**Hand-over note: automatic pipetting workstation, after the visit to the cell-culture laboratory**

They change medium, add reagents and copy plates with hand pipettes, all day. They want a bench-top workstation that serves all 96 wells at once, with five labware positions loaded together. We expect to sell 200 a year, and the build cost should stay under €6,000.

**What it must take**
- Labware to ANSI/SLAS 1 and 4: foot 127.76 × 85.48 mm, 8 × 12 wells at 9 mm. Up to 0.4 kg a position, 2 kg in all.
- Their 300 µL tips, 63 mm long. The bore narrows from 5.3 to 4.7 mm over the first 8 mm. In the rack the collar hangs 60.5 mm above the rack's foot, with 10.5 mm of tip above it. A tip needs up to 9 N to push on and 8 N to push off.

**What it must do**
- Dose up to 300 µL, with no more than 2 % spread between channels at 50 µL.
- Move 200 µL from one position to the next within 15 s.
- Run from its own screen or over the laboratory's Wi-Fi.

**Where it stands**
- Parked: at most 760 mm wide, 300 deep, 550 high. In motion it may sweep 1,400 mm of bench.
- At most 30 kg; two people carry it between benches.
- 230 V mains through an IEC 60320 C14 inlet, 180 W at most, safe to IEC 61010-1.
- Spills happen, and everything is wiped with 70 % alcohol. Liquid on the labware positions must not reach guides or electrics.

**People**
- They reach in while it runs. Anything coming down on a hand may press with 100 N at most, except while tips are being pushed on.
- Nothing may drop in a power cut. There must be a stop button on the machine.
- Our service engineers want the covers off within ten minutes, with hand tools.

# The design

**What 96 tips ask for**

1. **Pushing on sets the frame.** 96 × 9 N = 864 N. I size the lift for a 1,000 N peak.
2. **Pushing off sets the piston drive.** All tips at once take 96 × 8 = 768 N, besides the seals' friction.
3. **A hand sets the lift's layout.** The same axis that presses with 864 N may give a hand only 100 N.

**Five positions on a narrow bench**

4. **The deck moves and the head stays.** A travelling head, 179 mm wide over its cover, needs 2 × (272 + 89.5) = 723 mm between uprights. With 30 mm uprights that is 783 mm, over the 760 allowed, and its beam would take 864 N in mid-span. Two rows of positions need 2 × 110 mm of deck plus 114 mm of column, 334 mm against 300, and one more axis. One row of five at 136 mm makes a deck of 688 × 110 mm that travels ±274 mm. With feet under the corners of a 300 mm base, 124 mm out, (21 × 124 − 6 × 150) × 9.81 / 494 = 34 N on the end of the loaded deck, fully out, would lift the far pair. So the base has four arms, 36 mm wide, that carry the feet 325 mm out, inside the parked width; then it takes (22 × 325 + 6 × 51) × 9.81 / 293 = 250 N.
5. **The rails travel and the blocks stand still.** Four MGN12 blocks sit on the pedestal under the head. Whichever rack is in use, the force passes between them, 1,000 / 4 = 250 N each. The deck needs no wires.
6. **Rack and pinion drive the deck.** The pinion's pitch radius is 9 mm, so the motor's 0.42 N m at 1.4 A gives 47 N; the drive is set to 45 N at its peak. About 6 kg accelerated at 1 m/s² needs 6 N plus friction.
7. **Spills stay above the rails.** The deck's top has no through holes and its underside has a closed rim. Drips land on a ledge 5.5 mm below the guides and leave by four 8 mm drains in the base.

**One lift, 864 N for tips and 70 N for a hand**

8. **The head rests on its nut; it isn't bolted to it.** A fixed nut would put the motor's full force on a hand. Here the nut plate carries the head from below, so an obstacle bears only the weight: 7.1 kg × 9.81 = 70 N. After 1 mm of lift-off a switch blocks further downward steps.
9. **Tips are pressed on through 15 mm of slack.** Two shoulder screws pull the head down once the plate has sunk 15 mm. The head meets the racked tips' seat at 71.5 mm, so pulling starts at 86.5 mm, inside the 90 mm lift. A second switch permits this only while the head itself stands between 70.5 and 74.5 mm down.
10. **Screw and motor.** A 12 × 4 ball screw needs 1,000 × 4 / (2π × 0.9) = 707 N mm; the NEMA 23 motor is rated 1.2 N m at 2 A, and gives 1.2 × 1.4 / 2 = 0.84 N m at the 1.4 A that its driver is set to. Two angular-contact bearings take the thrust. The weight turns the screw back with 70 × 4 / 2π = 45 N mm, so a 0.5 N m power-off brake holds it.
11. **Guides and arms.** The tips push 133.5 mm ahead of the screw. Over blocks 80 mm apart that gives 1,000 × 133.5 / 80 / 2 = 834 N on each MGN15 block. Two 10 mm arms reach through slots in the column. At the root, 100 mm high, each sees 500 × 98.5 / (10 × 100² / 6) = 3 MPa, so they are sized for stiffness.

**300 µL in a 9 mm grid**

12. **Pistons of 3.5 mm** displace 9.62 µL a millimetre, so 300 µL takes 31 mm. A 3 mm piston would need 42 mm and a taller head. The seal's 6.1 mm gland leaves 2.9 mm between channels. The switches stand 36 mm of travel apart, or 346 µL, which leaves air for blowing out.
13. **Four screws at the sides move one plate.** A single central screw would come down among the piston heads as the plate rises, unless its nut stood 46 mm higher. One belt turns four 8 × 2 ball screws from one motor. 600 N needs 600 × 2 / (2π × 0.9) / 2 = 106 N mm at the motor, which gives 0.28 × 0.8 / 1.3 = 0.17 N m at the 0.8 A that it is driven with.
14. **The same motor strips the tips.** A separate ejector drive would cost a fourth motor. Over its last 9 mm the plate pushes the stripper, whose six levels are 0.5 mm apart and free 16 tips at a time. That takes 16 × 8 + 190 (estimated seal friction) + 32 (springs) = 350 N against 400 N rated. All at once would take 990 N.

**Screen, radio and wiring**

15. The hood is metal, so the antenna lies in a plastic tray in its open underside. One flat cable rolls between column and head. The inlet stands on the frame in a notch of the hood, so the hood lifts off without disturbing it. The stop button latches, and sits on the hood's front over the screen: on the machine's side a hand from the front would have to reach over the deck, and on the pedestal the deck's drips would run down to its contacts. Its two cores share the display's lead and plug, so the drives are dead while the hood is off. Supply, hood and rear cover have earth leads of their own.

**Making 200 a year**

- *Milled 6061:* base, deck, column, gussets, arms, lift and head plates; column, gussets and bridge are anodised black. Rails lie against milled shoulders. One gusset and one arm each serve both sides. The pedestal front is milled too, and powder coated.
- *Laser-cut 5052, 1.5 mm:* hood, side panels, covers and apron, folded or rolled where needed. No press tools.
- *Pistons, 19,200 a year:* headed from 304 wire and ground. This is the one family that repays a tool.
- *Turned 303:* nozzles, posts, stripper rods and idler parts. The stripper is milled from 303.
- *Others:* POM guide bushes, and a printed PETG antenna tray.
- *Bought:* motors, rails, screws, rack, bearings, belt, brake, FKM rings, 24 V supply, touchscreen and computer.

**Order of assembly**

1. Fit feet to the base. Build the column with rails, bridge, ball screw, gussets and electrics, and screw it down.
2. Put in the lift motor from below, then the pedestal cover.
3. Build deck and pedestal as one unit, lower it in, and fit the pedestal front. Its motor also enters through the base, and both motors are changed that way.
4. Build the cylinder block with seals, nozzles and stripper. Lower the piston set through the seal plate's funnels, then fit belt and top plate. Time the screws with the plate flat on its lower stop.
5. Slide the head's arms through the slots and screw them on from behind.
6. Fit inlet, wiring, hood and rear cover.

**Check against the brief**

The model below still lacks the two changes named under the table; both hold up its release.

| Target | Verdict |
|---|---|
| 96 wells, five positions, SLAS labware | Met: 8 × 12 nozzles at 9 mm, and five nests of 128.3 × 86 mm for the 127.76 × 85.48 mm foot |
| 2 kg on the deck | Met: fully out, 6 × 9.81 × (274 / 72 + 0.5) / 2 = 127 N a block, half of what tip pick-up gives |
| Tips on, 864 N | Met by estimate: 864 × 4 / (2π × 0.9) = 611 N mm of the motor's 840; to be tested on a full rack |
| Tips off, 8 N each | Met by estimate, 350 of 400 N; to be tested that a taper lets go within 0.5 mm |
| 300 µL | Met: 346 µL |
| 2 % spread | To be tested; the pistons' h7 tolerance gives 2 × 0.012 / 3.5 = 0.7 % |
| 200 µL within 15 s | Met: at most 4 × 79.5 = 318 mm of lift at 50 mm/s, 42 mm of piston at 15 and 136 mm of deck at 200 take 9.8 s, plus ramps |
| Own screen, Wi-Fi | Screen met; radio range to be tested |
| 760 × 300 × 550 mm parked | Met: 688 × 281 × 484, without the mains lead's plug |
| 1,400 mm sweep | Met: 1,236 |
| 30 kg, carried by two | To be weighed: 26 kg by estimate, which leaves 4 kg for the two changes; two thumb screws lock the deck |
| 230 V, C14, 180 W | Met: 24 V × 4 A = 96 W before supply losses |
| IEC 61010-1 | Not met before the changes under the table; then to be tested |
| Spills and alcohol | Not met while the column slots are open; then to be tested |
| 100 N on a hand | Not met before the light curtain is in: 70 N at rest, but where the second switch permits the pull, the full force follows if a wrong command sends the plate 15 mm past a stopped head; impact to be tested |
| No drop, stop button | Met: a brake holds the lift's screw, and a latching button sits over the screen |
| Covers off in ten minutes | To be tested: six screws for the hood, six for the rear cover |
| €6,000 | Not costed: the parts list, with both changes, must be priced for 200 a year before release; served by three drive motors, shared pieces, headed pistons and tool-free sheet |

Weak spots, and what must change:
- There is no guard. A finger that stops the head in the last millimetre of tip pick-up gets the full force. So can one that stops it 70.5 to 74.5 mm down on another move, if a wrong command sends the plate 15 mm further, for the second switch can't tell the moves apart. A safety light curtain round the head must block the pull whenever a hand breaks it; its place above the racks and its cost have to be worked out.
- The column slots have no bellows, so splashes can enter. Overlapping rubber lips must close each slot round its arm; their drag on the resting head has to be tested.

design.py (build123d, millimetres) builds the pieces and their assembly, and ends with product, the parts list, where each made piece names the folder of its shop programs. Its other words: bodies: what moves as one, the first standing still; joins: how the copies of a body hold; joints: a tree, each at 0 in the pose drawn; stops: copies that meet at the end of a range; couples: gears, screws, belts and cables; followers: pushed along until they touch; springs: their two ends; cables: drawn only; order: each copy with the way it comes from, and how far; show: about six seconds of the product at work; yearly: how many are made in a year; spec: the ratings, loads, sizes and flows of such a product; drives: what moves each axis; tools: tool points with their payload; tolerances: datums, sizes and fits that matter, by piece. Part 1 of 4:

FILE: design.py
"""96-channel pipetting workstation with a five-position deck: deck (X), lift (Z) and pistons (P)."""
import math
from functools import cache
from typing import NamedTuple

from build123d import *


# ---------------------------------------------------------------- sizes
# x = y = 0 is the middle of the tip array; heights are measured from the bench.

# Labware
WARE_L, WARE_W, WARE_FOOT = 127.76, 85.48, 3  # ANSI/SLAS 1
WELL_PITCH, COLUMNS, ROWS = 9, 12, 8  # ANSI/SLAS 4
TIP_RACK_H, TIP_RACK_STEP, RESERVOIR_H, DEEP_WELL_H, PLATE_H, PLATE_STEP = 60.5, 53, 31.5, 44, 23.5, 17
TIP_Z, TIP_CONE, TIP_HUB = 243.5, 52.5, 10.5  # the collar's underside, and the lengths below and above it

# Base
FRONT, REAR, BODY_W, CORNER_R = -74, 186, 200, 30
BASE_W, BASE_L, BASE_T, FOOT_H, FOOT_INSET = 300, 686, 14, 18, 18  # the length is taken over the arms that carry the feet
BASE_TOP, BASE_D, BASE_Y = FOOT_H + BASE_T, REAR - FRONT, (FRONT + REAR) / 2
GRIP_X, GRIP_W, GRIP_L, GRIP_R = 122.5, 25, 128, 5.5
X_MOTOR_WAY, Z_MOTOR_WAY = (9, 66, 74), (3, 65, 59)  # openings that the motors come out through: x, width, depth
HAND_EDGE = 0.5  # chamfer on the edges of base and deck that a hand meets; those of the sheets take EDGE
POCKET_R = 6.5  # inside corners for a 12 mm cutter
DRAIN_X, DRAIN_Y, DRAIN_D = 74, (0, 64), 8
SHOULDER, BED_ROOM = 1.5, 1  # rails, rack and master blocks are pushed against shoulders of this height, and have room on their other side

# Deck
NESTS, NEST_PITCH, NEST_L, NEST_W = 5, 136, 128.3, 86  # nests for ANSI/SLAS 1 labware
DIVIDER_W, DIVIDER_L, LIP_L, LIP_H, LEAD_IN, LIP_CORNER = NEST_PITCH - NEST_L, 70, 107, 4, 1.5, 1
DECK_L, DECK_W, DECK_H, DECK_R, DECK_Z = NESTS * NEST_PITCH + DIVIDER_W, 110, 20, 5, 91.5
DECK_TOP = DECK_Z + DECK_H
DECK_ROOM_L, DECK_ROOM_W, DECK_ROOM_H, BED_R = 680, 102, 10.5, 4.5
DECK_CEILING = DECK_Z + DECK_ROOM_H + SHOULDER
NEST_X = [(k - NESTS // 2) * NEST_PITCH for k in range(NESTS)]
X_TRAVEL = 274
LOCK_D, LOCK_H, LOCK_THREAD, LOCK_Y, LOCKS_PARKED = 8, 20, 5, -46, [(-112, 134), (-112, 150)]  # transport screws

# Pedestal and X drive
PEDESTAL_HALF, PEDESTAL_H, CHANNEL_HALF, BEVEL_W, BEVEL_ANGLE, BEVEL_R = 72, 80.5, 59, 5, 30, 3
COVER_BACK, RELIEF = PEDESTAL_HALF - 0.5, 4
COVER_FOOT, HEAD_ROOM_D = 18, 8
TABLE_L, TABLE_W, TABLE_T, TABLE_TOP = 192, 116, 10, 90.5
TABLE_Z = TABLE_TOP - TABLE_T
LEDGE_T, PLATEAU_L, PLATEAU_W, RIB_L = 4.5, 132, 94, 120
WALL_L, WALL_T, WALL_Y = 160, 12, 52
X_RAIL_L, X_RAIL_Y, X_BLOCK_X = 670, 30, 36
X_MOTOR_Y, X_MOTOR_L, X_SHAFT_L, X_ENCODER_L = -5, 40, 24, 18
MOUNT_W, MOUNT_L, MOUNT_T, MOUNT_HOLES, MESH_TAKE_UP, PINION_WAY_D = 44, 70, 4, (16, 58), 1.5, 24
X_MOTOR_Z = TABLE_Z - MOUNT_T
MODULE, PINION_TEETH, RACK_TEETH, RACK_FACE, RACK_H, BACKLASH = 1, 18, 190, 8, 12, 0.06
PINION_R, PINION_HUB = MODULE * PINION_TEETH / 2, 8
RACK_Y = X_MOTOR_Y + PINION_R  # pitch line
X_HOME, X_BUFFER_Y = (-48, -5), -12
LEAD_HOLE, LEAD_HOLE_D = (-29, -5), 10  # passes the home switch's JST PH plug
CABLE_WAY, CABLE_WAY_D = (48, 57), 20  # x and height of the way from column to pedestal
SHEET_WAY_D = 26  # wider in the sheets, so that the leads lie on the plates' broken edges only

# Hood and covers
SHEET, BEND_R = 1.5, 1.5
FOLD = BEND_R + SHEET
HOOD_TOP, HOOD_LIP, THROAT_Z, THROAT_R, SLOPE = 484, 302, 242, 18, 13.5
WINDOW_W, WINDOW_H, WINDOW_R, SCREEN_Z = 150, 94, 4, 368
SCREEN_W, SCREEN_H, SCREEN_T, GASKET_T, SCREEN_GAP = 165, 108, 6, 1.5, 1
CLAMP_W, CLAMP_H, CLAMP_HOLES = 140, 128, (120, 118)
COMPUTER, COMPUTER_HOLES, CLINCH_STANDOFF = (65, 30), (58, 23), 6  # Orange Pi Zero 2W, M2.5
ANTENNA_L, ANTENNA_W, ANTENNA_T, FEED_H = 40, 7, 0.3, 1.8
TRAY_W, TRAY_D, TRAY_H, TRAY_FLOOR, TRAY_ROOM, TRAY_SPIGOT, TRAY_HOLES = 80, 9, 12, 2.2, 48, 54, 68
TRAY_Z, TRAY_RECESS, TRAY_PLAY, INSERT_D, INSERT_L = HOOD_LIP + 1, 0.6, 0.3, 4, 6
BUTTON, BUTTON_D = (0, 442), 16  # on the hood's front, over the screen
NOTCH_GAP = 0.4  # the inlet stands on the frame, in a notch of the hood that is open downward
HATCH_W, HATCH_Z0, HATCH_Z1, HATCH_R, HATCH_LAP = 144, 108, 436, 6, 12
VENT_L, VENT_W, VENT_PITCH, VENT_ROWS, VENT_X, VENT_Z = 50, 4, 9, 8, 32, 110
INLET, INLET_CUT, INLET_BLOCK = (-54, 60), (47.5, 28, 2), (62, 10, 56)  # for an IEC 60320 C14 module
APRON_FRONT, APRON_REAR, APRON_Z, APRON_H = -48, 68, 261, 140
APRON_NOTCH_Y, APRON_NOTCH_H = -41, 26

# Column and Z drive
PANEL_Y, SLOT_X, SLOT_W, SLOT_Z0, SLOT_Z1 = 72, 77, 14, 155, 396
COLUMN_W, COLUMN_T, COLUMN_TOP = 196, 12, 448
COLUMN_Y = PANEL_Y + SHEET
COLUMN_BACK, COLUMN_H, INNER_REAR = COLUMN_Y + COLUMN_T, COLUMN_TOP - BASE_TOP, REAR - SHEET
GUSSET_X, GUSSET_T = 91, 10
GUSSET_WINDOWS, GUSSET_WINDOW_W = [(145, 196), (220, 270), (300, 425)], 62
GUSSET_FACE = GUSSET_X - GUSSET_T / 2
Z_TRAVEL, LIFT_OFF, TRIP = 90, 15, 1
Z_SEAT = TIP_Z - DECK_TOP - TIP_RACK_H  # so far down, the nozzles are home in racked tips
Z_RAIL_L, Z_RAIL_X, Z_RAIL_Z, Z_BLOCK_SPAN = 240, 50, 310, 80
Z_RAIL_Y = COLUMN_BACK - SHOULDER
BRIDGE_Y, BRIDGE_T, BRIDGE_Z, BRIDGE_H = Z_RAIL_Y + 16, 12, 355, 140
BRIDGE_BACK, BRIDGE_Z0, BRIDGE_Z1 = BRIDGE_Y + BRIDGE_T, BRIDGE_Z - BRIDGE_H / 2, BRIDGE_Z + BRIDGE_H / 2
ARM_ROOT_Y, CRASH_WAY, CRASH_WAY_D, DOWEL_SLOT = BRIDGE_Y - SHOULDER, (76, 391), 10, (2, 8)
Z_SCREW_Y, Z_LEAD = 133.5, 4
SUPPORT_W, SUPPORT_REACH, SUPPORT_T, FIXED_T = 64, 30, 12, 24
HOUSING_W, HOUSING_REACH, HOUSING_H = 74, 20, 30
HOUSING_Z = BRIDGE_Z - HOUSING_H / 2
NUT_PLATE_T, NUT_PLATE_REACH, NUT_FLOAT = 10, 33, 0.5
PULL_X, PULL_D, PULL_THREAD, PULL_HEAD = 30, 6, 9.5, (10, 4.5)  # shoulder screws ISO 7379, M5
BUFFER_D, BUFFER_H = 8, 8
Z_MOTOR_Z, Z_MOTOR_L, Z_SHAFT_L, Z_ENCODER_L = 114, 56, 21, 20
FIXED_Z, TOP_SUPPORT_Z = BRIDGE_Z0 - Z_TRAVEL - BUFFER_H - FIXED_T, BRIDGE_Z1 + BUFFER_H
BRAKE_Z, BRAKE_D, BRAKE_H = TOP_SUPPORT_Z + SUPPORT_T, 40, 26
CAP_W, CAP_T, CAP_SPIGOT, CAP_GAP, LOCKNUT_H = 42, 6, 1.4, 0.4, 8
THRUST_Z = FIXED_Z + CAP_SPIGOT - CAP_GAP
COUPLING_Z, COUPLING_D, COUPLING_L = 123, 25, 30

# Head and P drive
ARM_T, ARM_TOP, ARM_KNEE, ARM_RISE = 10, 385, 60, 3
HEAD_W, HEAD_D, BLOCK_Z, BLOCK_H = 2 * SLOT_X - ARM_T, 90, 266, 58
BLOCK_TOP, ARM_OUTSIDE = BLOCK_Z + BLOCK_H, SLOT_X + ARM_T / 2
STANDOFF_H, STANDOFF_THREAD, PILLAR_H = 6, 4, 15
APRON_W = 2 * (ARM_OUTSIDE + STANDOFF_H + SHEET)
BORE_D, BORE_L, PISTON_D, PISTON_L, PISTON_HEAD_D, PISTON_HEAD_H = 4.2, 49.5, 3.5, 58, 5.5, 2  # 9.6 microlitres a millimetre
PISTON_WAY_D, PISTON_FUNNEL_D, PISTON_FLOAT, END_PLAY = 4, 6, 0.35, 0.03  # the air gap that is drawn before each dose takes up the end play
PISTON_CORD, PISTON_GLAND, NOZZLE_GLAND = 1.5, (6.1, 1.7), (6.4, 0.8)  # for O-rings 3.5 x 1.5 and 4 x 1
NOZZLE_THREAD, NOZZLE_FLANGE_D, NOZZLE_FLANGE_H, NOZZLE_D, NOZZLE_BORE = 6, 7.6, 2, 5.5, 1.5
NOZZLE_HEX, NOSE_D, NOSE_L = 7, 2.8, 2.5  # across the flats, and the lead-in, which finds a tip that stands 1.25 aside
TAPER_D1, TAPER_D0, TAPER_L = 5.3, 4.7, 8  # seat of a 300 microlitre tip
FIELD_W, FIELD_D, SEAL_PLATE_T, RETAINER_T, PISTON_PLATE_T = 108, 88, 4, 5, 10
P_TRAVEL, P_EJECT, P_DRAWN, P_LEAD = 46, 9, 33, 2
RETAINER_Z = BLOCK_TOP + SEAL_PLATE_T + P_DRAWN
PISTON_PLATE_Z = RETAINER_Z + RETAINER_T
PISTON_PLATE_TOP, P_RISE = PISTON_PLATE_Z + PISTON_PLATE_T, P_TRAVEL - P_DRAWN
SIDE_X, P_SCREW_Y, POST_Y, POST_D, POST_SEAT, POST_SPIGOT, BUSH_D = 62, 17, 37.5, 8, 6, 3, 10
HEAD_TOP_Z, HEAD_TOP_T, HEAD_TOP_REAR = 413, 10, 46
HEAD_ROOF, WAVE_WASHER_H = HEAD_TOP_Z + HEAD_TOP_T, 1
P_MOTOR_Y, P_MOTOR_L, P_SHAFT_L, P_ENCODER_L = 20, 34, 20, 18
BELT_Z, BELT_W, BELT_T, BELT_PITCH, SCREW_TEETH, MOTOR_TEETH = 407, 6, 0.7, 2, 40, 20
PULLEY_W, PULLEY_HUB = 7, 7.5
IDLER_X, IDLER_Y, IDLER_TAKE_UP = 28, -0.3, 6  # they wrap the belt round seven teeth of the motor's pulley
STRIPPER_W, STRIPPER_D, STRIPPER_T, STRIPPER_STEP = 136, 74, 3.5, 0.5
STRIPPER_TOP = BLOCK_Z - NOZZLE_FLANGE_H
ROD_D, ROD_END, SPRING_D, SPRING_WIRE, SPRING_WELL = 5, 10, 7.5, 0.8, 26
ROD_TOP = PISTON_PLATE_Z - P_DRAWN + P_EJECT
SPRING_Z, CLIP_Z = BLOCK_TOP - SPRING_WELL, ROD_TOP - ROD_END
BRACKET_W, BRACKET_T, BRACKET_Y, BRACKET_Z = 30, 3, HEAD_TOP_REAR + PILLAR_H, 338
FLEX_X, FLEX_W, FLEX_FIXED_Z, FLEX_HEAD_Z, FLEX_LOOP_Z = 47, 36, 416, 382, 322  # the flat cable to the head: its connectors, and where it turns
CONNECTOR, CONNECTOR_HOLES = (20, 12, 9), 28

# Electrics
SUPPLY, SUPPLY_Y, SUPPLY_Z, SUPPLY_HOLES = (194, 55, 26), 148.5, 187, (46, 186)
BOARD_L, BOARD_W, BOARD_T, BOARD_Y, BOARD_Z = 160, 64, 1.6, 148.5, 208
BOARD_HOLES = [(u, v) for u in (-75, 0, 75) for v in (-27, 27)]
PLUG_H = 6
PLUGS = {"24 V": (73, -13), "X motor": (-54, -26), "Z motor": (-18, -26), "P motor": (18, -26), "brake": (35, -10), "X encoder": (-62, 26),
         "X home": (-50, 26), "Z encoder": (-38, 26), "seat": (-26, 26), "Z home": (-14, 26), "head": (16, 26), "display": (37, 26)}
SWITCH_FOOT, SWITCH_HOLES = 7, 8  # slot sensor: from its beam to its screws, and between these

# Standards
PITCH = {3: 0.5, 4: 0.7, 5: 0.8, 6: 1}
CLEARANCE = {3: 3.4, 4: 4.5, 5: 5.5}
COUNTERBORE = {3: 6.5, 4: 8, 5: 10}
CAP_HEAD = {3: 5.5, 4: 7, 5: 8.5}
CLINCH_D = 4.2  # hole for M3 clinch nuts and M2.5 standoffs
DRILL_POINT = math.tan(math.radians(20))  # 140 degree drills
DOWEL_D, DOWEL_SEAT, DOWEL_EYE, DOWEL_L, FLAG_SEAT, EDGE, PLAY, REAM_STOCK = 4, 3.97, 4.1, 14, 5, 0.3, 0.04, 0.1
SHORT_DOWEL_L, SHORT_SEAT = 8, 4.5
NEMA17, NEMA23 = (42.3, 31, 22, 5), (57, 47.14, 38.1, 8)  # frame, hole square, pilot, shaft
BEARING_608, BEARING_625, BEARING_7000 = (8, 12.5, 22, 7), (5, 8.5, 16, 5), (10, 15.1, 26, 8)  # bore, inner ring, outside, width
BALL_NUT_D, BALL_NUT_L, BALL_NUT_FLANGE, BALL_NUT_CIRCLE = 22, 35, 8, 32  # SFU1204
P_NUT_D, P_NUT_L, P_NUT_FLANGE, P_NUT_CIRCLE = 14, 16, 4, 21  # SFK0802


class Guide(NamedTuple):
    """Catalogue sizes of a profile rail and its block."""
    rail_w: float
    rail_h: float
    pitch: float
    block_l: float
    block_w: float
    height: float
    gap: float
    holes: float


MGN12, MGN15 = Guide(12, 8, 25, 45.4, 27, 13, 3, 20), Guide(15, 10, 40, 58.8, 32, 16, 4, 25)
RAIL_SINK = 4.5
X_RAIL_SIDE, X_BLOCK_SIDE, Z_BLOCK_SIDE = X_RAIL_Y + MGN12.rail_w / 2, X_RAIL_Y + MGN12.block_w / 2, Z_RAIL_X + MGN15.block_w / 2
DECK_BEDS = [(-X_RAIL_SIDE, RACK_Y + RACK_H - MODULE), (X_RAIL_SIDE - MGN12.rail_w - BED_ROOM, X_RAIL_SIDE)]  # front rail and rack; rear rail

# ---------------------------------------------------------------- places and hole patterns
WAYS = {"+X": (1, 0, 0), "-X": (-1, 0, 0), "+Y": (0, 1, 0), "-Y": (0, -1, 0), "+Z": (0, 0, 1), "-Z": (0, 0, -1)}
ON_FLOOR = (Align.CENTER, Align.CENTER, Align.MIN)
SIDES = (-1, 1)


def place(point, up="+Z", along=None):
    """A place whose z axis points up and whose x axis points along."""
    return Plane(point, x_dir=WAYS[along or ("+Y" if "X" in up else "+X")], z_dir=WAYS[up]).location


def facing(up, level, spots, along=None):
    """Places on a face square to an axis; each spot gives the two other coordinates."""
    axis = "XYZ".index(up[1])
    return [place((*spot[:axis], level, *spot[axis:]), up, along) for spot in spots]


def corners(w, h, about=(0, 0)):
    return [(about[0] + i * w / 2, about[1] + j * h / 2) for i in SIDES for j in SIDES]


def circle_of(d, count, about=(0, 0), first=0):
    turns = [math.radians(first + 360 * k / count) for k in range(count)]
    return [(about[0] + d / 2 * math.cos(a), about[1] + d / 2 * math.sin(a)) for a in turns]


def row(pitch, count, about=0):
    return [about + (k - (count - 1) / 2) * pitch for k in range(count)]


class Screws(NamedTuple):
    """One screwed joint. Its places lie on the tapped face and point to the heads, which bear a grip further on."""
    d: int
    length: int
    grip: float
    places: list
    kind: str = "ISO4762"


BUTTON_HEAD, COUNTERSUNK = "ISO7380", "ISO10642"
WELLS = [(x, y) for y in row(WELL_PITCH, ROWS) for x in row(WELL_PITCH, COLUMNS)]
P_SCREWS_XY, POSTS_XY, RODS_XY = corners(2 * SIDE_X, 2 * P_SCREW_Y), corners(2 * SIDE_X, 2 * POST_Y), [(s * SIDE_X, 0) for s in SIDES]
BUSHES_XY, IDLERS_XY = POSTS_XY[::3], [(s * IDLER_X, IDLER_Y) for s in SIDES]
FIELD_PITCH, FIELD_Y = 30, 39.5
FIELD_SCREWS_XY = [(x, s * FIELD_Y) for x in row(FIELD_PITCH, 4) for s in SIDES]
FIELD_DOWELS_XY, MIDDLE_SCREWS_XY = [(s * FIELD_PITCH, s * FIELD_Y) for s in SIDES], [(s * 2 * WELL_PITCH, 0) for s in SIDES]
P_NUT_HOLES, PULLS_XY = circle_of(P_NUT_CIRCLE, 2, first=60) + circle_of(P_NUT_CIRCLE, 2, first=120), [(s * PULL_X, Z_SCREW_Y) for s in SIDES]
Z_AXIS, Z_BLOCKS_XZ = (0, Z_SCREW_Y), corners(2 * Z_RAIL_X, Z_BLOCK_SPAN, (0, BRIDGE_Z))
X_BLOCKS_XY, WALL_SCREWS_XY = corners(2 * X_BLOCK_X, 2 * X_RAIL_Y), [(x, s * WALL_Y) for s in SIDES for x in row(70, 3)]
SUPPORT_SCREW_X, SUPPORT_DOWEL_X = 24, 12
SUPPORT_LEVELS = (Z_MOTOR_Z + SUPPORT_T / 2, FIXED_Z + FIXED_T / 2, TOP_SUPPORT_Z + SUPPORT_T / 2)
P_FLAG_Z = PISTON_PLATE_Z + PISTON_PLATE_T / 2
Z_SWITCH_LEVELS = (BRIDGE_Z, BRIDGE_Z - Z_SEAT + TRIP - DOWEL_D / 2)
P_SWITCH_LEVELS = (P_FLAG_Z + P_RISE - TRIP + DOWEL_D / 2, P_FLAG_Z - P_DRAWN + P_EJECT - DOWEL_D / 2)
CRASH_Y, CRASH_Z = Z_SCREW_Y + HOUSING_REACH, HOUSING_Z + DOWEL_L - FLAG_SEAT - TRIP
APRON_FIXINGS_YZ = [(-34, 316), (44, 316), (44, 360)]
SCREEN_Y = FRONT + SHEET + SCREEN_GAP
CLAMP_Y = SCREEN_Y + SCREEN_T
HATCH_Z, HATCH_H = (HATCH_Z0 + HATCH_Z1) / 2, HATCH_Z1 - HATCH_Z0
HATCH_FIXINGS_XZ = [(s * (HATCH_W + HATCH_LAP) / 2, z) for s in SIDES for z in row(150, 3, HATCH_Z)]
INLET_FIXINGS_XZ = [(INLET[0], z) for z in row(40, 2, INLET[1])]
PANEL_FIXINGS_XZ = [(s * x, z) for x, z in ((70, 60), (30, 300), (70, 430)) for s in SIDES]
COVER_FIXINGS_XY = corners(180, 80)

# The origin of each made piece
BASE_AT, COVER_AT, TABLE_AT, DECK_AT = (0, BASE_Y, FOOT_H), (0, 0, BASE_TOP), (0, 0, TABLE_Z), (0, 0, DECK_Z)
PEDESTAL_FRONT_AT, WALLS_AT = (0, -CHANNEL_HALF, BASE_TOP), [(0, s * WALL_Y, BASE_TOP) for s in SIDES]
PANEL_AT, COLUMN_AT, BRIDGE_AT = (0, PANEL_Y, BASE_TOP), (0, COLUMN_Y, BASE_TOP), (0, BRIDGE_Y, BRIDGE_Z)
GUSSETS_AT = [(s * GUSSET_X, COLUMN_BACK, BASE_TOP) for s in SIDES]
Z_BRACKET_AT, FIXED_AT, TOP_SUPPORT_AT = (*Z_AXIS, Z_MOTOR_Z), (*Z_AXIS, FIXED_Z), (*Z_AXIS, TOP_SUPPORT_Z)
MOUNT_AT, CAP_AT, HOUSING_AT = (0, X_MOTOR_Y, X_MOTOR_Z), (*Z_AXIS, FIXED_Z - CAP_GAP - CAP_T), (*Z_AXIS, HOUSING_Z)
ARMS_AT = [(s * SLOT_X, 0, BLOCK_Z) for s in SIDES]
BLOCK_AT, SEAL_PLATE_AT, RETAINER_AT, PISTON_PLATE_AT = (0, 0, BLOCK_Z), (0, 0, BLOCK_TOP), (0, 0, RETAINER_Z), (0, 0, PISTON_PLATE_Z)
HEAD_TOP_AT, STRIPPER_AT, BRACKET_AT = (0, 0, HEAD_TOP_Z), (0, 0, STRIPPER_TOP - STRIPPER_T), (0, BRACKET_Y, BRACKET_Z)
APRON_AT, HOOD_AT, REAR_COVER_AT, CLAMP_AT = (0, APRON_FRONT, APRON_Z), (0, 0, BASE_TOP), (0, REAR, HATCH_Z), (0, CLAMP_Y, SCREEN_Z)
NUT_PLATE_AT, CABLE_PLATE_AT = (*Z_AXIS, HOUSING_Z - NUT_PLATE_T), (FLEX_X, HEAD_TOP_REAR, FLEX_LOOP_Z)
INLET_BLOCK_AT = (INLET[0], REAR - INLET_BLOCK[1] / 2, BASE_TOP)
TRAY_AT = (0, CLAMP_Y + SHEET, TRAY_Z)
ANTENNA_Y, ANTENNA_Z = CLAMP_Y + (SHEET + TRAY_D) / 2, TRAY_Z + TRAY_FLOOR - TRAY_RECESS

# Studs, dowels and flags
FEET = facing("-Z", FOOT_H, corners(BASE_L - 2 * FOOT_INSET, BASE_D - 2 * FOOT_INSET, (0, BASE_Y)))
X_BUFFERS = facing("+Z", TABLE_TOP, [(s * (DECK_ROOM_L / 2 - X_TRAVEL - BUFFER_D / 2), X_BUFFER_Y) for s in SIDES])
Z_BUFFERS_XY = [(x, BRIDGE_Y + BRIDGE_T / 2) for x in row(24, 2)]
LOW_BUFFERS, HIGH_BUFFERS = facing("+Z", FIXED_Z + FIXED_T, Z_BUFFERS_XY), facing("-Z", TOP_SUPPORT_Z, Z_BUFFERS_XY)
APRON_STANDOFFS = facing("-X", -ARM_OUTSIDE, APRON_FIXINGS_YZ) + facing("+X", ARM_OUTSIDE, APRON_FIXINGS_YZ)
BOARD_STANDOFFS = facing("-X", GUSSET_FACE, [(BOARD_Y + v, BOARD_Z + u) for u, v in BOARD_HOLES])
COLUMN_DOWELS = facing("-Z", BASE_TOP, [(x, COLUMN_Y + COLUMN_T / 2) for x in row(110, 2)])
WALL_DOWELS_XY = [(x, WALL_Y) for x in row(116, 2)]
WALL_DOWELS, TABLE_DOWELS = facing("-Z", BASE_TOP, WALL_DOWELS_XY), facing("+Z", TABLE_Z, WALL_DOWELS_XY)
BRACKET_DOWELS, FIXED_DOWELS, TOP_DOWELS = (facing("-Y", COLUMN_BACK, [(s * SUPPORT_DOWEL_X, z) for s in SIDES]) for z in SUPPORT_LEVELS)
ARM_ROOT_Z, ARM_SCREW_PITCH, BLOCK_FIXING_Z, BLOCK_FIXING_Y = (BRIDGE_Z0 + ARM_TOP) / 2, 38, 297, 21
ARM_DOWELS = facing("+Y", ARM_ROOT_Y, [(s * SLOT_X, ARM_ROOT_Z + ARM_SCREW_PITCH / 2) for s in SIDES])
BLOCK_DOWELS = [p for s, way in zip(SIDES, ("-X", "+X")) for p in facing(way, s * HEAD_W / 2, [(k * BLOCK_FIXING_Y, BLOCK_FIXING_Z) for k in SIDES])]
X_FLAG = facing("-Z", DECK_CEILING, [(X_HOME[0] + NEST_X[0], X_HOME[1])])
Z_FLAG, P_FLAG = facing("-Y", BRIDGE_Y, [(0, BRIDGE_Z)]), facing("+Y", HEAD_D / 2, [(0, P_FLAG_Z)])
CRASH_FLAG, PULLS = facing("+Z", HOUSING_Z, [(0, CRASH_Y + 8)]), facing("-Z", HOUSING_Z, PULLS_XY)
SEAL_DOWELS, RETAINER_DOWELS = facing("+Z", BLOCK_TOP, FIELD_DOWELS_XY), facing("-Z", PISTON_PLATE_Z, FIELD_DOWELS_XY)
LOCKS_HOME, LOCKS_SET = facing("+Z", BASE_TOP, LOCKS_PARKED), facing("-Z", DECK_Z + DECK_ROOM_H, [(x, LOCK_Y) for x in row(BODY_W + LOCK_D + 1, 2)])
BRACKET_PILLARS = facing("+Y", HEAD_TOP_REAR, [(x, HEAD_TOP_Z + HEAD_TOP_T / 2) for x in row(20, 2)])
CLIP_PILLARS = facing("-X", GUSSET_FACE, [(175, 316), (175, 420)], "-Y")
WELD_BUSH_H, EARTH_STUD_H, TAG_T, TAG_BARREL = SCREEN_GAP + SCREEN_T, 8, 1, (11, 0, 4)
SCREEN_BUSHES, ROOF_BUSHES = facing("+Y", FRONT + SHEET, corners(*CLAMP_HOLES, (0, SCREEN_Z))), facing("-Z", HOOD_TOP - SHEET, [(47, -30), (47, 110)])
HOOD_STUD, COVER_STUD = facing("-Z", HOOD_TOP - SHEET, [(-55, 150)], "+Y"), facing("-Y", REAR, [(-56, 300)])
FRAME_EARTHS, COVER_EARTHS = facing("+X", -GUSSET_FACE, [(120, 60), (120, 76)]), facing("+X", -GUSSET_FACE, [(175, 390), (175, 356)], "-Y")
COMPUTER_STANDOFFS = facing("+Y", CLAMP_Y, [(x, SCREEN_Z + z) for x, z in corners(*COMPUTER_HOLES)])
TRAY_INSERTS = facing("-Y", TRAY_AT[1], [(x, TRAY_Z + TRAY_H / 2) for x in row(TRAY_HOLES, 2)])
COVER_NUTS = facing("+Z", BASE_TOP + SHEET, COVER_FIXINGS_XY)
CLINCH_NUTS = facing("-Y", INNER_REAR, HATCH_FIXINGS_XZ)
CLIP_REACH, CLIP_T = 9, 1.5  # cable clip: its eye from the screw, its strap
CLIP_BORES = {"Column cable clip": 5, "Home lead clip": 2.5, "Gusset cable clip": 8, "Roof cable clip": 4}  # each grips what runs through it
COLUMN_CLIPS = facing("+Y", COLUMN_BACK, [(13, 230), (14.25, 320)])


def raised(places, height):
    return [p * Pos(0, 0, height) for p in places]


ROOF_CLIPS, GUSSET_CLIPS = raised(ROOF_BUSHES, WELD_BUSH_H), raised(CLIP_PILLARS, PILLAR_H)

# Screwed joints; those of the drives, the guides and the head, and all set screws, take medium thread lock
SCREWS = {
    "Column screw": Screws(5, 16, 7, facing("-Z", BASE_TOP, [(x, COLUMN_Y + COLUMN_T / 2) for x in row(50, 4)])),
    "Gusset foot screw": Screws(5, 16, 7, facing("-Z", BASE_TOP, corners(2 * GUSSET_X, 60, (0, 140)))),
    "Gusset screw": Screws(5, 16, 6.5, facing("-Y", COLUMN_BACK, [(s * GUSSET_X, z) for s in SIDES for z in row(120, 4, 245)])),
    "Wall screw": Screws(5, 16, 7, facing("-Z", BASE_TOP, WALL_SCREWS_XY)),
    "Pedestal top screw": Screws(5, 16, LEDGE_T, facing("+Z", TABLE_Z, WALL_SCREWS_XY)),
    "Pedestal cover screw": Screws(3, 12, 8, facing("-Z", BASE_TOP, COVER_FIXINGS_XY)),
    "Pedestal front screw": Screws(5, 16, 7, facing("-Z", BASE_TOP, [(x, -CHANNEL_HALF - 6) for x in row(168, 2)])),
    "X rail screw": Screws(3, 8, MGN12.rail_h - RAIL_SINK, facing("-Z", DECK_CEILING, [(x, s * X_RAIL_Y) for s in SIDES for x in row(3 * MGN12.pitch, 9)])),
    "X block screw": Screws(3, 8, 5, facing("-Z", TABLE_TOP, [p for c in X_BLOCKS_XY for p in corners(MGN12.holes, MGN12.holes, c)])),
    "Rack screw": Screws(3, 12, RACK_FACE, facing("-Z", DECK_CEILING, [(x, RACK_Y + 6.5) for x in row(140, 5)])),
    "X motor screw": Screws(3, 8, MOUNT_T, facing("+Z", X_MOTOR_Z, corners(NEMA17[1], NEMA17[1], (0, X_MOTOR_Y))), COUNTERSUNK),
    "Motor plate screw": Screws(4, 12, MOUNT_T, facing("-Z", TABLE_Z, corners(*MOUNT_HOLES, (0, X_MOTOR_Y)))),
    "X switch screw": Screws(3, 6, 2, facing("+Z", TABLE_TOP, [(X_HOME[0] + SWITCH_FOOT, y) for y in row(SWITCH_HOLES, 2, X_HOME[1])]), BUTTON_HEAD),
    "Panel screw": Screws(3, 6, SHEET, facing("-Y", COLUMN_Y, PANEL_FIXINGS_XZ), BUTTON_HEAD),
    "Z rail screw": Screws(3, 12, MGN15.rail_h - RAIL_SINK, facing("+Y", Z_RAIL_Y, [(s * Z_RAIL_X, z) for s in SIDES for z in row(MGN15.pitch, 6, Z_RAIL_Z)])),
    "Z block screw": Screws(3, 8, 5, facing("+Y", BRIDGE_Y, [p for c in Z_BLOCKS_XZ for p in corners(MGN15.holes, MGN15.holes, c)])),
    "Z switch screw": Screws(3, 6, 2, facing("+Y", COLUMN_BACK, [(x, z + SWITCH_FOOT) for z in Z_SWITCH_LEVELS for x in row(SWITCH_HOLES, 2)]), BUTTON_HEAD),
    "Motor bracket screw": Screws(5, 16, 6.5, facing("-Y", COLUMN_BACK, [(s * SUPPORT_SCREW_X, SUPPORT_LEVELS[0]) for s in SIDES])),
    "Fixed support screw": Screws(5, 16, 6.5, facing("-Y", COLUMN_BACK, corners(2 * SUPPORT_SCREW_X, FIXED_T / 2, (0, SUPPORT_LEVELS[1])))),
    "Top support screw": Screws(5, 16, 6.5, facing("-Y", COLUMN_BACK, [(s * SUPPORT_SCREW_X, SUPPORT_LEVELS[2]) for s in SIDES])),
    "Z motor screw": Screws(4, 12, 5, facing("-Z", Z_MOTOR_Z, corners(NEMA23[1], NEMA23[1], Z_AXIS))),
    "Bearing cap screw": Screws(4, 12, CAP_GAP + CAP_T, facing("-Z", FIXED_Z, corners(30, 30, Z_AXIS))),
    "Ball nut screw": Screws(4, 16, BALL_NUT_FLANGE, facing("-Z", NUT_PLATE_AT[2], circle_of(BALL_NUT_CIRCLE, 4, Z_AXIS, 45))),
    "Nut housing screw": Screws(5, 20, 10, facing("+Y", BRIDGE_BACK, corners(42, 16, (0, BRIDGE_Z)))),
    "Crash switch screw": Screws(3, 6, 2, facing("+Y", CRASH_Y, [(x, CRASH_Z + SWITCH_FOOT) for x in row(SWITCH_HOLES, 2)]), BUTTON_HEAD),
    "Brake screw": Screws(3, 8, 3, facing("+Z", BRAKE_Z, circle_of(48, 3, Z_AXIS, 90))),
    "Arm screw": Screws(5, 16, 6.5, facing("+Y", ARM_ROOT_Y, [(s * SLOT_X, z) for s in SIDES for z in row(ARM_SCREW_PITCH, 3, ARM_ROOT_Z)])),
    "Block screw": Screws(5, 20, ARM_T, [p for s, way in zip(SIDES, ("-X", "+X")) for p in facing(way, s * HEAD_W / 2, corners(2 * BLOCK_FIXING_Y, 26, (0, BLOCK_FIXING_Z)))]),
    "Seal plate screw": Screws(3, 10, SEAL_PLATE_T, facing("+Z", BLOCK_TOP, FIELD_SCREWS_XY), COUNTERSUNK),
    "Stripper screw": Screws(3, 10, STRIPPER_T, facing("-Z", STRIPPER_TOP, RODS_XY), COUNTERSUNK),
    "Retainer screw": Screws(3, 8, 4, facing("+Z", PISTON_PLATE_Z, FIELD_SCREWS_XY + MIDDLE_SCREWS_XY)),
    "P nut screw": Screws(3, 8, P_NUT_FLANGE, facing("+Z", PISTON_PLATE_TOP, [(x + u, y + v) for x, y in P_SCREWS_XY for u, v in P_NUT_HOLES]), BUTTON_HEAD),
    "Post foot screw": Screws(4, 16, HEAD_TOP_T - POST_SPIGOT, facing("-Z", BLOCK_TOP - POST_SEAT, POSTS_XY)),
    "Post top screw": Screws(4, 16, HEAD_TOP_T - POST_SPIGOT, facing("+Z", HEAD_TOP_Z + POST_SPIGOT, POSTS_XY)),
    "P motor screw": Screws(3, 8, 4.5, facing("-Z", HEAD_ROOF, corners(NEMA17[1], NEMA17[1], (0, P_MOTOR_Y)))),
    "Idler screw": Screws(4, 16, HEAD_TOP_T, facing("+Z", HEAD_TOP_Z, IDLERS_XY)),
    "Switch bracket screw": Screws(3, 8, BRACKET_T, raised(BRACKET_PILLARS, PILLAR_H), BUTTON_HEAD),
    "Cable plate screw": Screws(3, 8, BRACKET_T, [Pos(FLEX_X, 0, 0) * p for p in BRACKET_PILLARS], BUTTON_HEAD),
    "Head connector screw": Screws(3, 5, 2, facing("+Y", HEAD_TOP_REAR + BRACKET_T, [(x, FLEX_HEAD_Z) for x in row(CONNECTOR_HOLES, 2, FLEX_X)]), BUTTON_HEAD),
    "Column connector screw": Screws(3, 8, 2 + SHEET, facing("-Y", COLUMN_Y, [(x, FLEX_FIXED_Z) for x in row(CONNECTOR_HOLES, 2, FLEX_X)]), BUTTON_HEAD),
    "P switch screw": Screws(3, 5, 2, facing("-Y", BRACKET_Y, [(x, z + SWITCH_FOOT) for z in P_SWITCH_LEVELS for x in row(SWITCH_HOLES, 2)]), BUTTON_HEAD),
    "Apron screw": Screws(3, 5, SHEET, raised(APRON_STANDOFFS, STANDOFF_H), BUTTON_HEAD),
    "Board screw": Screws(3, 5, BOARD_T, raised(BOARD_STANDOFFS, STANDOFF_H), BUTTON_HEAD),
    "Supply screw": Screws(3, 8, 2, facing("+X", -GUSSET_FACE, corners(*SUPPLY_HOLES, (SUPPLY_Y, SUPPLY_Z)))),
    "Earth screw": Screws(4, 8, TAG_T, FRAME_EARTHS + COVER_EARTHS, BUTTON_HEAD),
    "Earth stud screw": Screws(4, 6, TAG_T, raised(HOOD_STUD + COVER_STUD, EARTH_STUD_H), BUTTON_HEAD),
    "Roof clip screw": Screws(3, 6, CLIP_T, ROOF_CLIPS, BUTTON_HEAD),
    "Column clip screw": Screws(3, 6, CLIP_T, COLUMN_CLIPS, BUTTON_HEAD),
    "Gusset clip screw": Screws(3, 6, CLIP_T, GUSSET_CLIPS, BUTTON_HEAD),
    "Inlet block screw": Screws(3, 16, 8, facing("-Z", BASE_TOP, [(x, INLET_BLOCK_AT[1]) for x in row(44, 2, INLET[0])])),
    "Screen clamp screw": Screws(3, 6, SHEET, raised(SCREEN_BUSHES, WELD_BUSH_H), BUTTON_HEAD),
    "Computer screw": Screws(2.5, 6, BOARD_T, raised(COMPUTER_STANDOFFS, CLINCH_STANDOFF), BUTTON_HEAD),
    "Tray screw": Screws(3, 6, SHEET, TRAY_INSERTS, BUTTON_HEAD),
    "Hood screw": Screws(4, 8, SHEET, facing("+Y", INNER_REAR, [(s * GUSSET_X, z) for s in SIDES for z in row(188, 3, 248)]), BUTTON_HEAD),
    "Rear cover screw": Screws(3, 6, SHEET, facing("+Y", REAR, HATCH_FIXINGS_XZ), BUTTON_HEAD),
    "Inlet screw": Screws(3, 6, 2, facing("+Y", REAR, INLET_FIXINGS_XZ), BUTTON_HEAD),
}


# ---------------------------------------------------------------- features
@cache
def turned(*profile):
    """A solid of revolution about z, from (radius, z) points."""
    with BuildPart() as part:
        with BuildSketch(Plane.XZ):
            Polygon(*profile, align=None)
        revolve(axis=Axis.Z)
    return part.part


def cut(origin, places, cutter):
    """Takes the cutter out of the piece being built, whose origin lies at origin, at each place."""
    with Locations(*[Pos(origin).inverse() * p for p in places]):
        add(cutter, mode=Mode.SUBTRACT)


def drill_end(d, depth):
    return (d / 2, -depth), (0, -depth - d / 2 * DRILL_POINT)


def plain_holes(origin, places, d, depth):
    cut(origin, places, turned((0, 0), (d / 2, 0), (d / 2, -depth), (0, -depth)))


def seats(origin, places, d, depth):
    """Flat-bottomed or through bores with a lead-in."""
    cut(origin, places, turned((0, 0), (d / 2 + EDGE, 0), (d / 2, -EDGE), (d / 2, -depth), (0, -depth)))


def tapped_holes(origin, places, d, depth):
    core = d - PITCH[d]
    cut(origin, places, turned((0, 0), (d / 2, 0), (d / 2, -depth), (core / 2, -depth), *drill_end(core, depth + 2 * PITCH[d])))


def dowel_holes(origin, places, depth=DOWEL_L / 2):
    """Blind reamed holes, for dowels that are pressed in."""
    r, pilot = DOWEL_SEAT / 2, DOWEL_D - REAM_STOCK
    cut(origin, places, turned((0, 0), (r + EDGE, 0), (r, -EDGE), (r, -depth - 0.5), (pilot / 2, -depth - 0.5), *drill_end(pilot, depth + 1.2)))


def dowel_eyes(origin, places, thickness):
    """Reamed through holes in the piece that slips over the dowels."""
    seats(origin, [p * Rot(180, 0, 0) for p in places], DOWEL_EYE, thickness)


def thread_depth(s):
    """1.5 pitches past the screws' tips, to the next half millimetre."""
    return math.ceil(2 * (s.length - s.grip + 1.5 * PITCH[s.d])) / 2


def tap_for(origin, *joints):
    for s in map(SCREWS.get, joints):
        tapped_holes(origin, s.places, s.d, thread_depth(s))


def tap_through_for(origin, thickness, *joints):
    for s in map(SCREWS.get, joints):
        plain_holes(origin, s.places, s.d, thickness)


def clear_for(origin, thickness, *joints):
    """Clearance holes for the screws of these joints, counterbored or countersunk where the heads lie in the piece."""
    for s in map(SCREWS.get, joints):
        r = CLEARANCE[s.d] / 2
        if s.kind == COUNTERSUNK:
            mouth = (r, thickness - 1.12 * s.d + r), (1.12 * s.d, thickness)
        elif s.grip < thickness:
            mouth = (r, s.grip), (COUNTERBORE[s.d] / 2, s.grip), (COUNTERBORE[s.d] / 2, thickness)
        else:
            mouth = ((r, thickness),)
        cut(origin, s.places, turned((0, 0), (r, 0), *mouth, (0, thickness)))


def outline(plane, *points):
    """A sketch of a polygon; a third number rounds that corner."""
    with BuildSketch(plane) as sketch:
        Polygon(*[p[:2] for p in points], align=None)
        for u, v, r in (p for p in points if len(p) == 3):
            fillet(sketch.vertices().sort_by_distance((u, v, 0))[0], r)
    return sketch.sketch


# ---------------------------------------------------------------- base, pedestal and deck
def make_base_plate():
    with BuildPart() as part:
        with BuildSketch() as plan:
            Rectangle(BASE_L, BASE_D)
            with Locations(*[(s * BASE_L / 2, 0) for s in SIDES]):  # what is left beside these bays are the feet's four arms
                RectangleRounded(BASE_L - BASE_W, BASE_D - 4 * FOOT_INSET, CORNER_R, mode=Mode.SUBTRACT)
            ends = plan.vertices().group_by(Axis.X)
            fillet([*ends[0], *ends[-1]], CORNER_R / 2)
            with Locations(*[(s * GRIP_X, 0) for s in SIDES]):
                RectangleRounded(GRIP_W, GRIP_L, GRIP_R, mode=Mode.SUBTRACT)
            for y, (x, width, depth) in ((X_MOTOR_Y, X_MOTOR_WAY), (Z_SCREW_Y, Z_MOTOR_WAY)):
                with Locations((x, y - BASE_Y)):
                    RectangleRounded(width, depth, GRIP_R, mode=Mode.SUBTRACT)
        extrude(amount=BASE_T)
        chamfer(part.edges().filter_by(Plane.XY), HAND_EDGE)
        with Locations(*[(s * DRAIN_X, y - BASE_Y) for s in SIDES for y in DRAIN_Y]):  # spills leave the pedestal here
            Hole(DRAIN_D / 2)
        clear_for(BASE_AT, BASE_T, "Column screw", "Gusset foot screw", "Wall screw", "Pedestal cover screw", "Pedestal front screw", "Inlet block screw")
        mouths = [rim.edge() for face in part.faces().filter_by(Plane.XY).sort_by(SortBy.AREA)[-2:] for rim in face.inner_wires() if len(rim.edges()) == 1]
        chamfer(mouths, EDGE)
        tapped_holes(BASE_AT, FEET, 6, 9.5)
        tapped_holes(BASE_AT, LOCKS_HOME, 4, LOCK_THREAD + 1.5)
        dowel_eyes(BASE_AT, COLUMN_DOWELS + WALL_DOWELS, BASE_T)
    return part.part


def make_pedestal_front():
    """Bevelled at both sides and the top, and blended into its face."""
    half, face = BODY_W / 2, CHANNEL_HALF - PEDESTAL_HALF
    crease = face + BEVEL_W / math.tan(math.radians(BEVEL_ANGLE))
    with BuildPart() as part:
        plan = outline(Plane.XY, (half, 0), (-half, 0), (-half, crease), (BEVEL_W - half, face, BEVEL_R), (half - BEVEL_W, face, BEVEL_R), (half, crease))
        extrude(plan, amount=PEDESTAL_H)
        side = outline(Plane.YZ, (face, 0), (0, 0), (0, PEDESTAL_H), (crease, PEDESTAL_H), (face, PEDESTAL_H - BEVEL_W, BEVEL_R))
        extrude(side, amount=BODY_W, both=True, mode=Mode.INTERSECT)
        tap_for(PEDESTAL_FRONT_AT, "Pedestal front screw")
    return part.part


def folded_angle(plane, corner, legs):
    """The section of a fold: its outer corner, and how far its legs reach from there."""
    (u, v), (a, b) = corner, legs
    tu, tv = math.copysign(SHEET, a), math.copysign(SHEET, b)
    return outline(plane, (u, v, FOLD), (u + a, v), (u + a, v + tv), (u + tu, v + tv, BEND_R), (u + tu, v + b), (u, v + b))


def make_pedestal_cover():
    """Back, sides with the notch for the deck, a ledge behind the deck, and two feet."""
    half, leg = BODY_W / 2, COVER_BACK - CHANNEL_HALF
    with BuildPart() as part:
        back = folded_angle(Plane.YZ, (COVER_BACK, PEDESTAL_H), (-leg, -PEDESTAL_H))
        extrude(back, amount=half - FOLD, both=True)
        for s in SIDES:
            corner = folded_angle(Plane.XY.offset(RELIEF), (s * half, COVER_BACK), (-s * leg, -leg))
            extrude(corner, amount=PEDESTAL_H - 2 * RELIEF, dir=WAYS["+Z"])
            side = folded_angle(Plane.XZ.offset(CHANNEL_HALF), (s * half, 0), (-s * COVER_FOOT, TABLE_TOP - BASE_TOP))
            extrude(side, amount=CHANNEL_HALF + COVER_BACK - RELIEF, dir=WAYS["+Y"])
        plain_holes(COVER_AT, facing("+Y", COVER_BACK, [CABLE_WAY]), SHEET_WAY_D, SHEET)
        plain_holes(COVER_AT, facing("+Y", COVER_BACK, PANEL_FIXINGS_XZ[:2]), HEAD_ROOM_D, SHEET)
        plain_holes(COVER_AT, COVER_NUTS, CLINCH_D, SHEET)
    return part.part


def make_pedestal_wall():
    at = WALLS_AT[1]
    with BuildPart() as part:
        Box(WALL_L, WALL_T, TABLE_Z - BASE_TOP, align=ON_FLOOR)
        plain_holes(at, facing("+Y", WALL_Y + WALL_T / 2, [CABLE_WAY]), CABLE_WAY_D, WALL_T)
        tap_for(at, "Wall screw", "Pedestal top screw")
        dowel_holes(at, WALL_DOWELS + TABLE_DOWELS)
    return part.part


def make_pedestal_top():  # guides, switch and the motor's opening stand on a plateau under the deck; what runs off the deck falls on the ledge below it
    with BuildPart() as part:
        with BuildSketch():
            RectangleRounded(TABLE_L, TABLE_W, 3)
        extrude(amount=LEDGE_T)
        Box(PLATEAU_L, PLATEAU_W, TABLE_T, align=ON_FLOOR)
        with Locations((0, X_BLOCK_SIDE, TABLE_T)):  # shoulder for the rear blocks
            Box(RIB_L, PLATEAU_W / 2 - X_BLOCK_SIDE, SHOULDER, align=(Align.CENTER, Align.MIN, Align.MIN))
        plain_holes(TABLE_AT, facing("-Z", TABLE_Z, [LEAD_HOLE]), LEAD_HOLE_D, TABLE_T)
        seats(TABLE_AT, facing("-Z", TABLE_Z, [(0, X_MOTOR_Y)]), PINION_WAY_D, TABLE_T)
        clear_for(TABLE_AT, LEDGE_T, "Pedestal top screw")
        clear_for(TABLE_AT, TABLE_T, "X block screw")
        tap_through_for(TABLE_AT, TABLE_T, "X switch screw", "Motor plate screw")
        plain_holes(TABLE_AT, X_BUFFERS, 3, TABLE_T)
        dowel_eyes(TABLE_AT, TABLE_DOWELS, LEDGE_T)
    return part.part


def make_x_motor_plate():  # it slides in its slots to set the pinion's mesh
    with BuildPart() as part:
        with BuildSketch():
            RectangleRounded(MOUNT_W, MOUNT_L, 5)
            with Locations(*corners(*MOUNT_HOLES)):
                SlotCenterToCenter(MESH_TAKE_UP, CLEARANCE[4], rotation=90, mode=Mode.SUBTRACT)
        extrude(amount=MOUNT_T)
        seats(MOUNT_AT, facing("-Z", X_MOTOR_Z, [(0, X_MOTOR_Y)]), NEMA17[2], MOUNT_T)  # NEMA 17 pilot
        clear_for(MOUNT_AT, MOUNT_T, "X motor screw")
    return part.part


def borders_a_nest(edge):
    return edge.length > DIVIDER_L - 1 and abs(edge.center().X) < DECK_L / 2 - 1 and abs(edge.center().Y) < DECK_W / 2 - 1

def nest_locators():
    """Lips before and behind each nest, and dividers between the nests, with their lead-ins."""
    top = DECK_H + LIP_H
    with BuildPart() as part:
        with BuildSketch(Plane.XY.offset(DECK_H - HAND_EDGE)) as plan:
            with GridLocations(NEST_PITCH, (DECK_W + NEST_W) / 2, NESTS, 2):
                Rectangle(LIP_L, (DECK_W - NEST_W) / 2)
            with GridLocations(NEST_PITCH, 0, NESTS + 1, 1):
                Rectangle(DIVIDER_W, DIVIDER_L)
        extrude(amount=LIP_H + HAND_EDGE)
        for size, others in ((LEAD_IN, False), (HAND_EDGE, True)):
            crests = part.edges().filter_by_position(Axis.Z, top - 0.1, top + 0.1)
            chamfer(crests.filter_by(borders_a_nest, reverse=others), size)
        with BuildSketch():  # their upright corners are broken
            with Locations(*plan.sketch_local.vertices()):
                RegularPolygon(LIP_CORNER, 4)
        extrude(amount=top, mode=Mode.SUBTRACT)
    return part.part


def make_deck():
    with BuildPart() as part:
        with BuildSketch():
            RectangleRounded(DECK_L, DECK_W, DECK_R)
        extrude(amount=DECK_H)
        chamfer(part.edges().filter_by(Plane.XY), HAND_EDGE)
        add(nest_locators())
        with BuildSketch():  # room for rails and rack
            RectangleRounded(DECK_ROOM_L, DECK_ROOM_W, POCKET_R)
        extrude(amount=DECK_ROOM_H, mode=Mode.SUBTRACT)
        chamfer(part.faces().sort_by(Axis.Z)[0].inner_wires()[0].edges(), HAND_EDGE)
        with BuildSketch(Plane.XY.offset(DECK_ROOM_H)):  # their beds, whose walls hold them straight and parallel
            for front, rear in DECK_BEDS:
                with Locations((0, (front + rear) / 2)):
                    RectangleRounded(DECK_ROOM_L, rear - front, BED_R)
        extrude(amount=SHOULDER, mode=Mode.SUBTRACT)
        tap_for(DECK_AT, "X rail screw", "Rack screw")
        tapped_holes(DECK_AT, LOCKS_SET, 4, LOCK_THREAD + 1.5)  # for carrying, a transport screw goes in on each side of the pedestal
        dowel_holes(DECK_AT, X_FLAG, FLAG_SEAT)
    return part.part


# ---------------------------------------------------------------- column and lift
def slotted_face(way_d):
    """The outline that the column plate and its panel share: two slots for the arms, and the cable way."""
    with BuildSketch(Plane.XZ) as sketch:
        Rectangle(COLUMN_W, COLUMN_H, align=(Align.CENTER, Align.MIN))
        with Locations(*[(s * SLOT_X, (SLOT_Z0 + SLOT_Z1) / 2 - BASE_TOP) for s in SIDES]):
            SlotOverall(SLOT_Z1 - SLOT_Z0, SLOT_W, rotation=90, mode=Mode.SUBTRACT)
        with Locations((CABLE_WAY[0], CABLE_WAY[1] - BASE_TOP)):
            Circle(way_d / 2, mode=Mode.SUBTRACT)
    return sketch.sketch


def make_column_panel():
    with BuildPart() as part:
        extrude(slotted_face(SHEET_WAY_D), amount=SHEET, dir=WAYS["+Y"])
        chamfer(part.faces().sort_by(Axis.Y)[0].edges(), EDGE)
        clear_for(PANEL_AT, SHEET, "Panel screw", "Column connector screw")
    return part.part


def make_column_plate():
    with BuildPart() as part:
        extrude(slotted_face(CABLE_WAY_D), amount=COLUMN_T, dir=WAYS["+Y"])
        with BuildSketch(Plane.XZ.offset(-COLUMN_T)):  # the rails lie against the outer walls of their beds
            with Locations(*[(x, Z_RAIL_Z - BASE_TOP) for x in row(2 * Z_RAIL_X - BED_ROOM, 2)]):
                RectangleRounded(MGN15.rail_w + BED_ROOM, Z_RAIL_L + 2 * POCKET_R, POCKET_R)
        extrude(amount=SHOULDER, mode=Mode.SUBTRACT)
        clear_for(COLUMN_AT, COLUMN_T, "Gusset screw", "Motor bracket screw", "Fixed support screw", "Top support screw")
        tap_for(COLUMN_AT, "Z rail screw", "Z switch screw", "Panel screw", "Column screw", "Column clip screw", "Column connector screw")
        dowel_eyes(COLUMN_AT, BRACKET_DOWELS + FIXED_DOWELS + TOP_DOWELS, COLUMN_T)
        dowel_holes(COLUMN_AT, COLUMN_DOWELS)
    return part.part


def make_gusset():  # one piece serves both sides: it has the holes of the board and of the supply
    left, right = GUSSETS_AT
    depth = INNER_REAR - COLUMN_BACK
    with BuildPart() as part:
        with BuildSketch(Plane.YZ):
            Rectangle(depth, COLUMN_H, align=Align.MIN)
            for low, high in GUSSET_WINDOWS:
                with Locations((depth / 2, (low + high) / 2 - BASE_TOP)):
                    RectangleRounded(GUSSET_WINDOW_W, high - low, 12, mode=Mode.SUBTRACT)
        extrude(amount=GUSSET_T / 2, both=True)
        tap_for(right, "Gusset screw", "Gusset foot screw", "Hood screw")
        plain_holes(right, BOARD_STANDOFFS + CLIP_PILLARS, 3, GUSSET_T)
        tap_through_for(left, GUSSET_T, "Supply screw", "Earth screw")
    return part.part


def shelf(width, root, reach):
    """The plan of a piece round the Z screw, from the face that it is screwed to."""
    y = root - Z_SCREW_Y
    return outline(Plane.XY, (-width / 2, y), (width / 2, y), (width / 2, reach, 1), (-width / 2, reach, 1))


def make_z_motor_bracket():
    with BuildPart() as part:
        extrude(shelf(SUPPORT_W, COLUMN_BACK, SUPPORT_REACH), amount=SUPPORT_T)
        seats(Z_BRACKET_AT, facing("-Z", Z_MOTOR_Z, [Z_AXIS]), NEMA23[2], SUPPORT_T)  # NEMA 23 pilot
        tap_through_for(Z_BRACKET_AT, SUPPORT_T, "Z motor screw")
        tap_for(Z_BRACKET_AT, "Motor bracket screw")
        dowel_holes(Z_BRACKET_AT, BRACKET_DOWELS)
    return part.part


def make_fixed_support():
    below = facing("-Z", FIXED_Z, [Z_AXIS])
    with BuildPart() as part:
        extrude(shelf(SUPPORT_W, COLUMN_BACK, SUPPORT_REACH), amount=FIXED_T)
        seats(FIXED_AT, below, BEARING_7000[2], CAP_SPIGOT - CAP_GAP + 2 * BEARING_7000[3])  # two bearings 7000
        plain_holes(FIXED_AT, below, BEARING_7000[2] - 5, FIXED_T)
        tap_for(FIXED_AT, "Bearing cap screw", "Fixed support screw")
        tapped_holes(FIXED_AT, LOW_BUFFERS, 3, 6)
        dowel_holes(FIXED_AT, FIXED_DOWELS)
    return part.part


def make_bearing_cap():  # its flange stands off the support, so that the spigot clamps the outer rings
    with BuildPart() as part:
        with BuildSketch():
            RectangleRounded(CAP_W, CAP_W, 6)
        extrude(amount=CAP_T)
        Cylinder(BEARING_7000[2] / 2 - 0.1, CAP_T + CAP_SPIGOT, align=ON_FLOOR)
        Hole((BEARING_7000[2] - 5) / 2)
        clear_for(CAP_AT, CAP_GAP + CAP_T, "Bearing cap screw")
    return part.part


def make_top_support():
    below = facing("-Z", TOP_SUPPORT_Z, [Z_AXIS])
    with BuildPart() as part:
        extrude(shelf(SUPPORT_W, COLUMN_BACK, SUPPORT_REACH), amount=SUPPORT_T)
        seats(TOP_SUPPORT_AT, below, BEARING_608[2], BEARING_608[3] + 1)  # bearing 608, free to float
        plain_holes(TOP_SUPPORT_AT, below, BEARING_608[2] - 5, SUPPORT_T)
        tap_for(TOP_SUPPORT_AT, "Brake screw", "Top support screw")
        tapped_holes(TOP_SUPPORT_AT, HIGH_BUFFERS, 3, 6)
        dowel_holes(TOP_SUPPORT_AT, TOP_DOWELS)
    return part.part


def make_nut_plate():
    # The head only rests on this plate, so whatever it meets on its way down bears its weight (70 N) and no more.
    # The plate must sink a further 15 before it pulls the head down by the shoulder screws, to seat the tips.
    # It floats sideways on them, and the nut finds its own line on the screw
    with BuildPart() as part:
        extrude(shelf(HOUSING_W, BRIDGE_BACK + 2, NUT_PLATE_REACH), amount=NUT_PLATE_T)
        seats(NUT_PLATE_AT, facing("-Z", NUT_PLATE_AT[2], [Z_AXIS]), BALL_NUT_D, NUT_PLATE_T)  # ball nut SFU1204
        plain_holes(NUT_PLATE_AT, facing("+Z", HOUSING_Z, PULLS_XY), PULL_D + 2 * NUT_FLOAT, NUT_PLATE_T)
        tap_through_for(NUT_PLATE_AT, NUT_PLATE_T, "Ball nut screw")
        dowel_holes(NUT_PLATE_AT, CRASH_FLAG, FLAG_SEAT)
    return part.part


def make_nut_housing():
    with BuildPart() as part:
        extrude(shelf(HOUSING_W, BRIDGE_BACK, HOUSING_REACH), amount=HOUSING_H)
        seats(HOUSING_AT, facing("-Z", HOUSING_Z, [Z_AXIS]), BALL_NUT_D + 4 * NUT_FLOAT, HOUSING_H)
        tapped_holes(HOUSING_AT, PULLS, 5, PULL_THREAD + 1.5)
        tap_for(HOUSING_AT, "Crash switch screw")
        clear_for(HOUSING_AT, CRASH_Y - BRIDGE_BACK, "Nut housing screw")
    return part.part


def make_bridge():
    thickness, (slot_l, slot_depth) = BRIDGE_T + SHOULDER, DOWEL_SLOT
    with BuildPart() as part:
        with BuildSketch(Plane.XZ.offset(SHOULDER)):
            RectangleRounded(2 * ARM_OUTSIDE + 4, BRIDGE_H, 4)
            with GridLocations(0, Z_BLOCK_SPAN, 1, 2):
                RectangleRounded(48, 30, 10, mode=Mode.SUBTRACT)
        extrude(amount=-thickness)
        with BuildSketch(Plane.XZ):  # bed of the blocks; the right pair lies against its wall
            with Locations((-BED_ROOM / 2, 0)):
                Rectangle(2 * Z_BLOCK_SIDE + BED_ROOM, BRIDGE_H)
        extrude(amount=SHOULDER, mode=Mode.SUBTRACT)
        with BuildSketch(Plane.XZ.offset(SHOULDER)):  # the left arm's dowel sets its height only, whatever the head's width
            with Locations((-SLOT_X, ARM_DOWELS[0].position.Z - BRIDGE_Z)):
                SlotCenterToCenter(slot_l, DOWEL_EYE)
        extrude(amount=-slot_depth, mode=Mode.SUBTRACT)
        dowel_eyes(BRIDGE_AT, ARM_DOWELS[1:], thickness)
        plain_holes(BRIDGE_AT, facing("+Y", BRIDGE_BACK, [CRASH_WAY]), CRASH_WAY_D, thickness)
        clear_for(BRIDGE_AT, BRIDGE_T, "Z block screw")
        clear_for(BRIDGE_AT, thickness, "Arm screw")
        tap_through_for(BRIDGE_AT, BRIDGE_T, "Nut housing screw")
        dowel_holes(BRIDGE_AT, Z_FLAG, FLAG_SEAT)
    return part.part
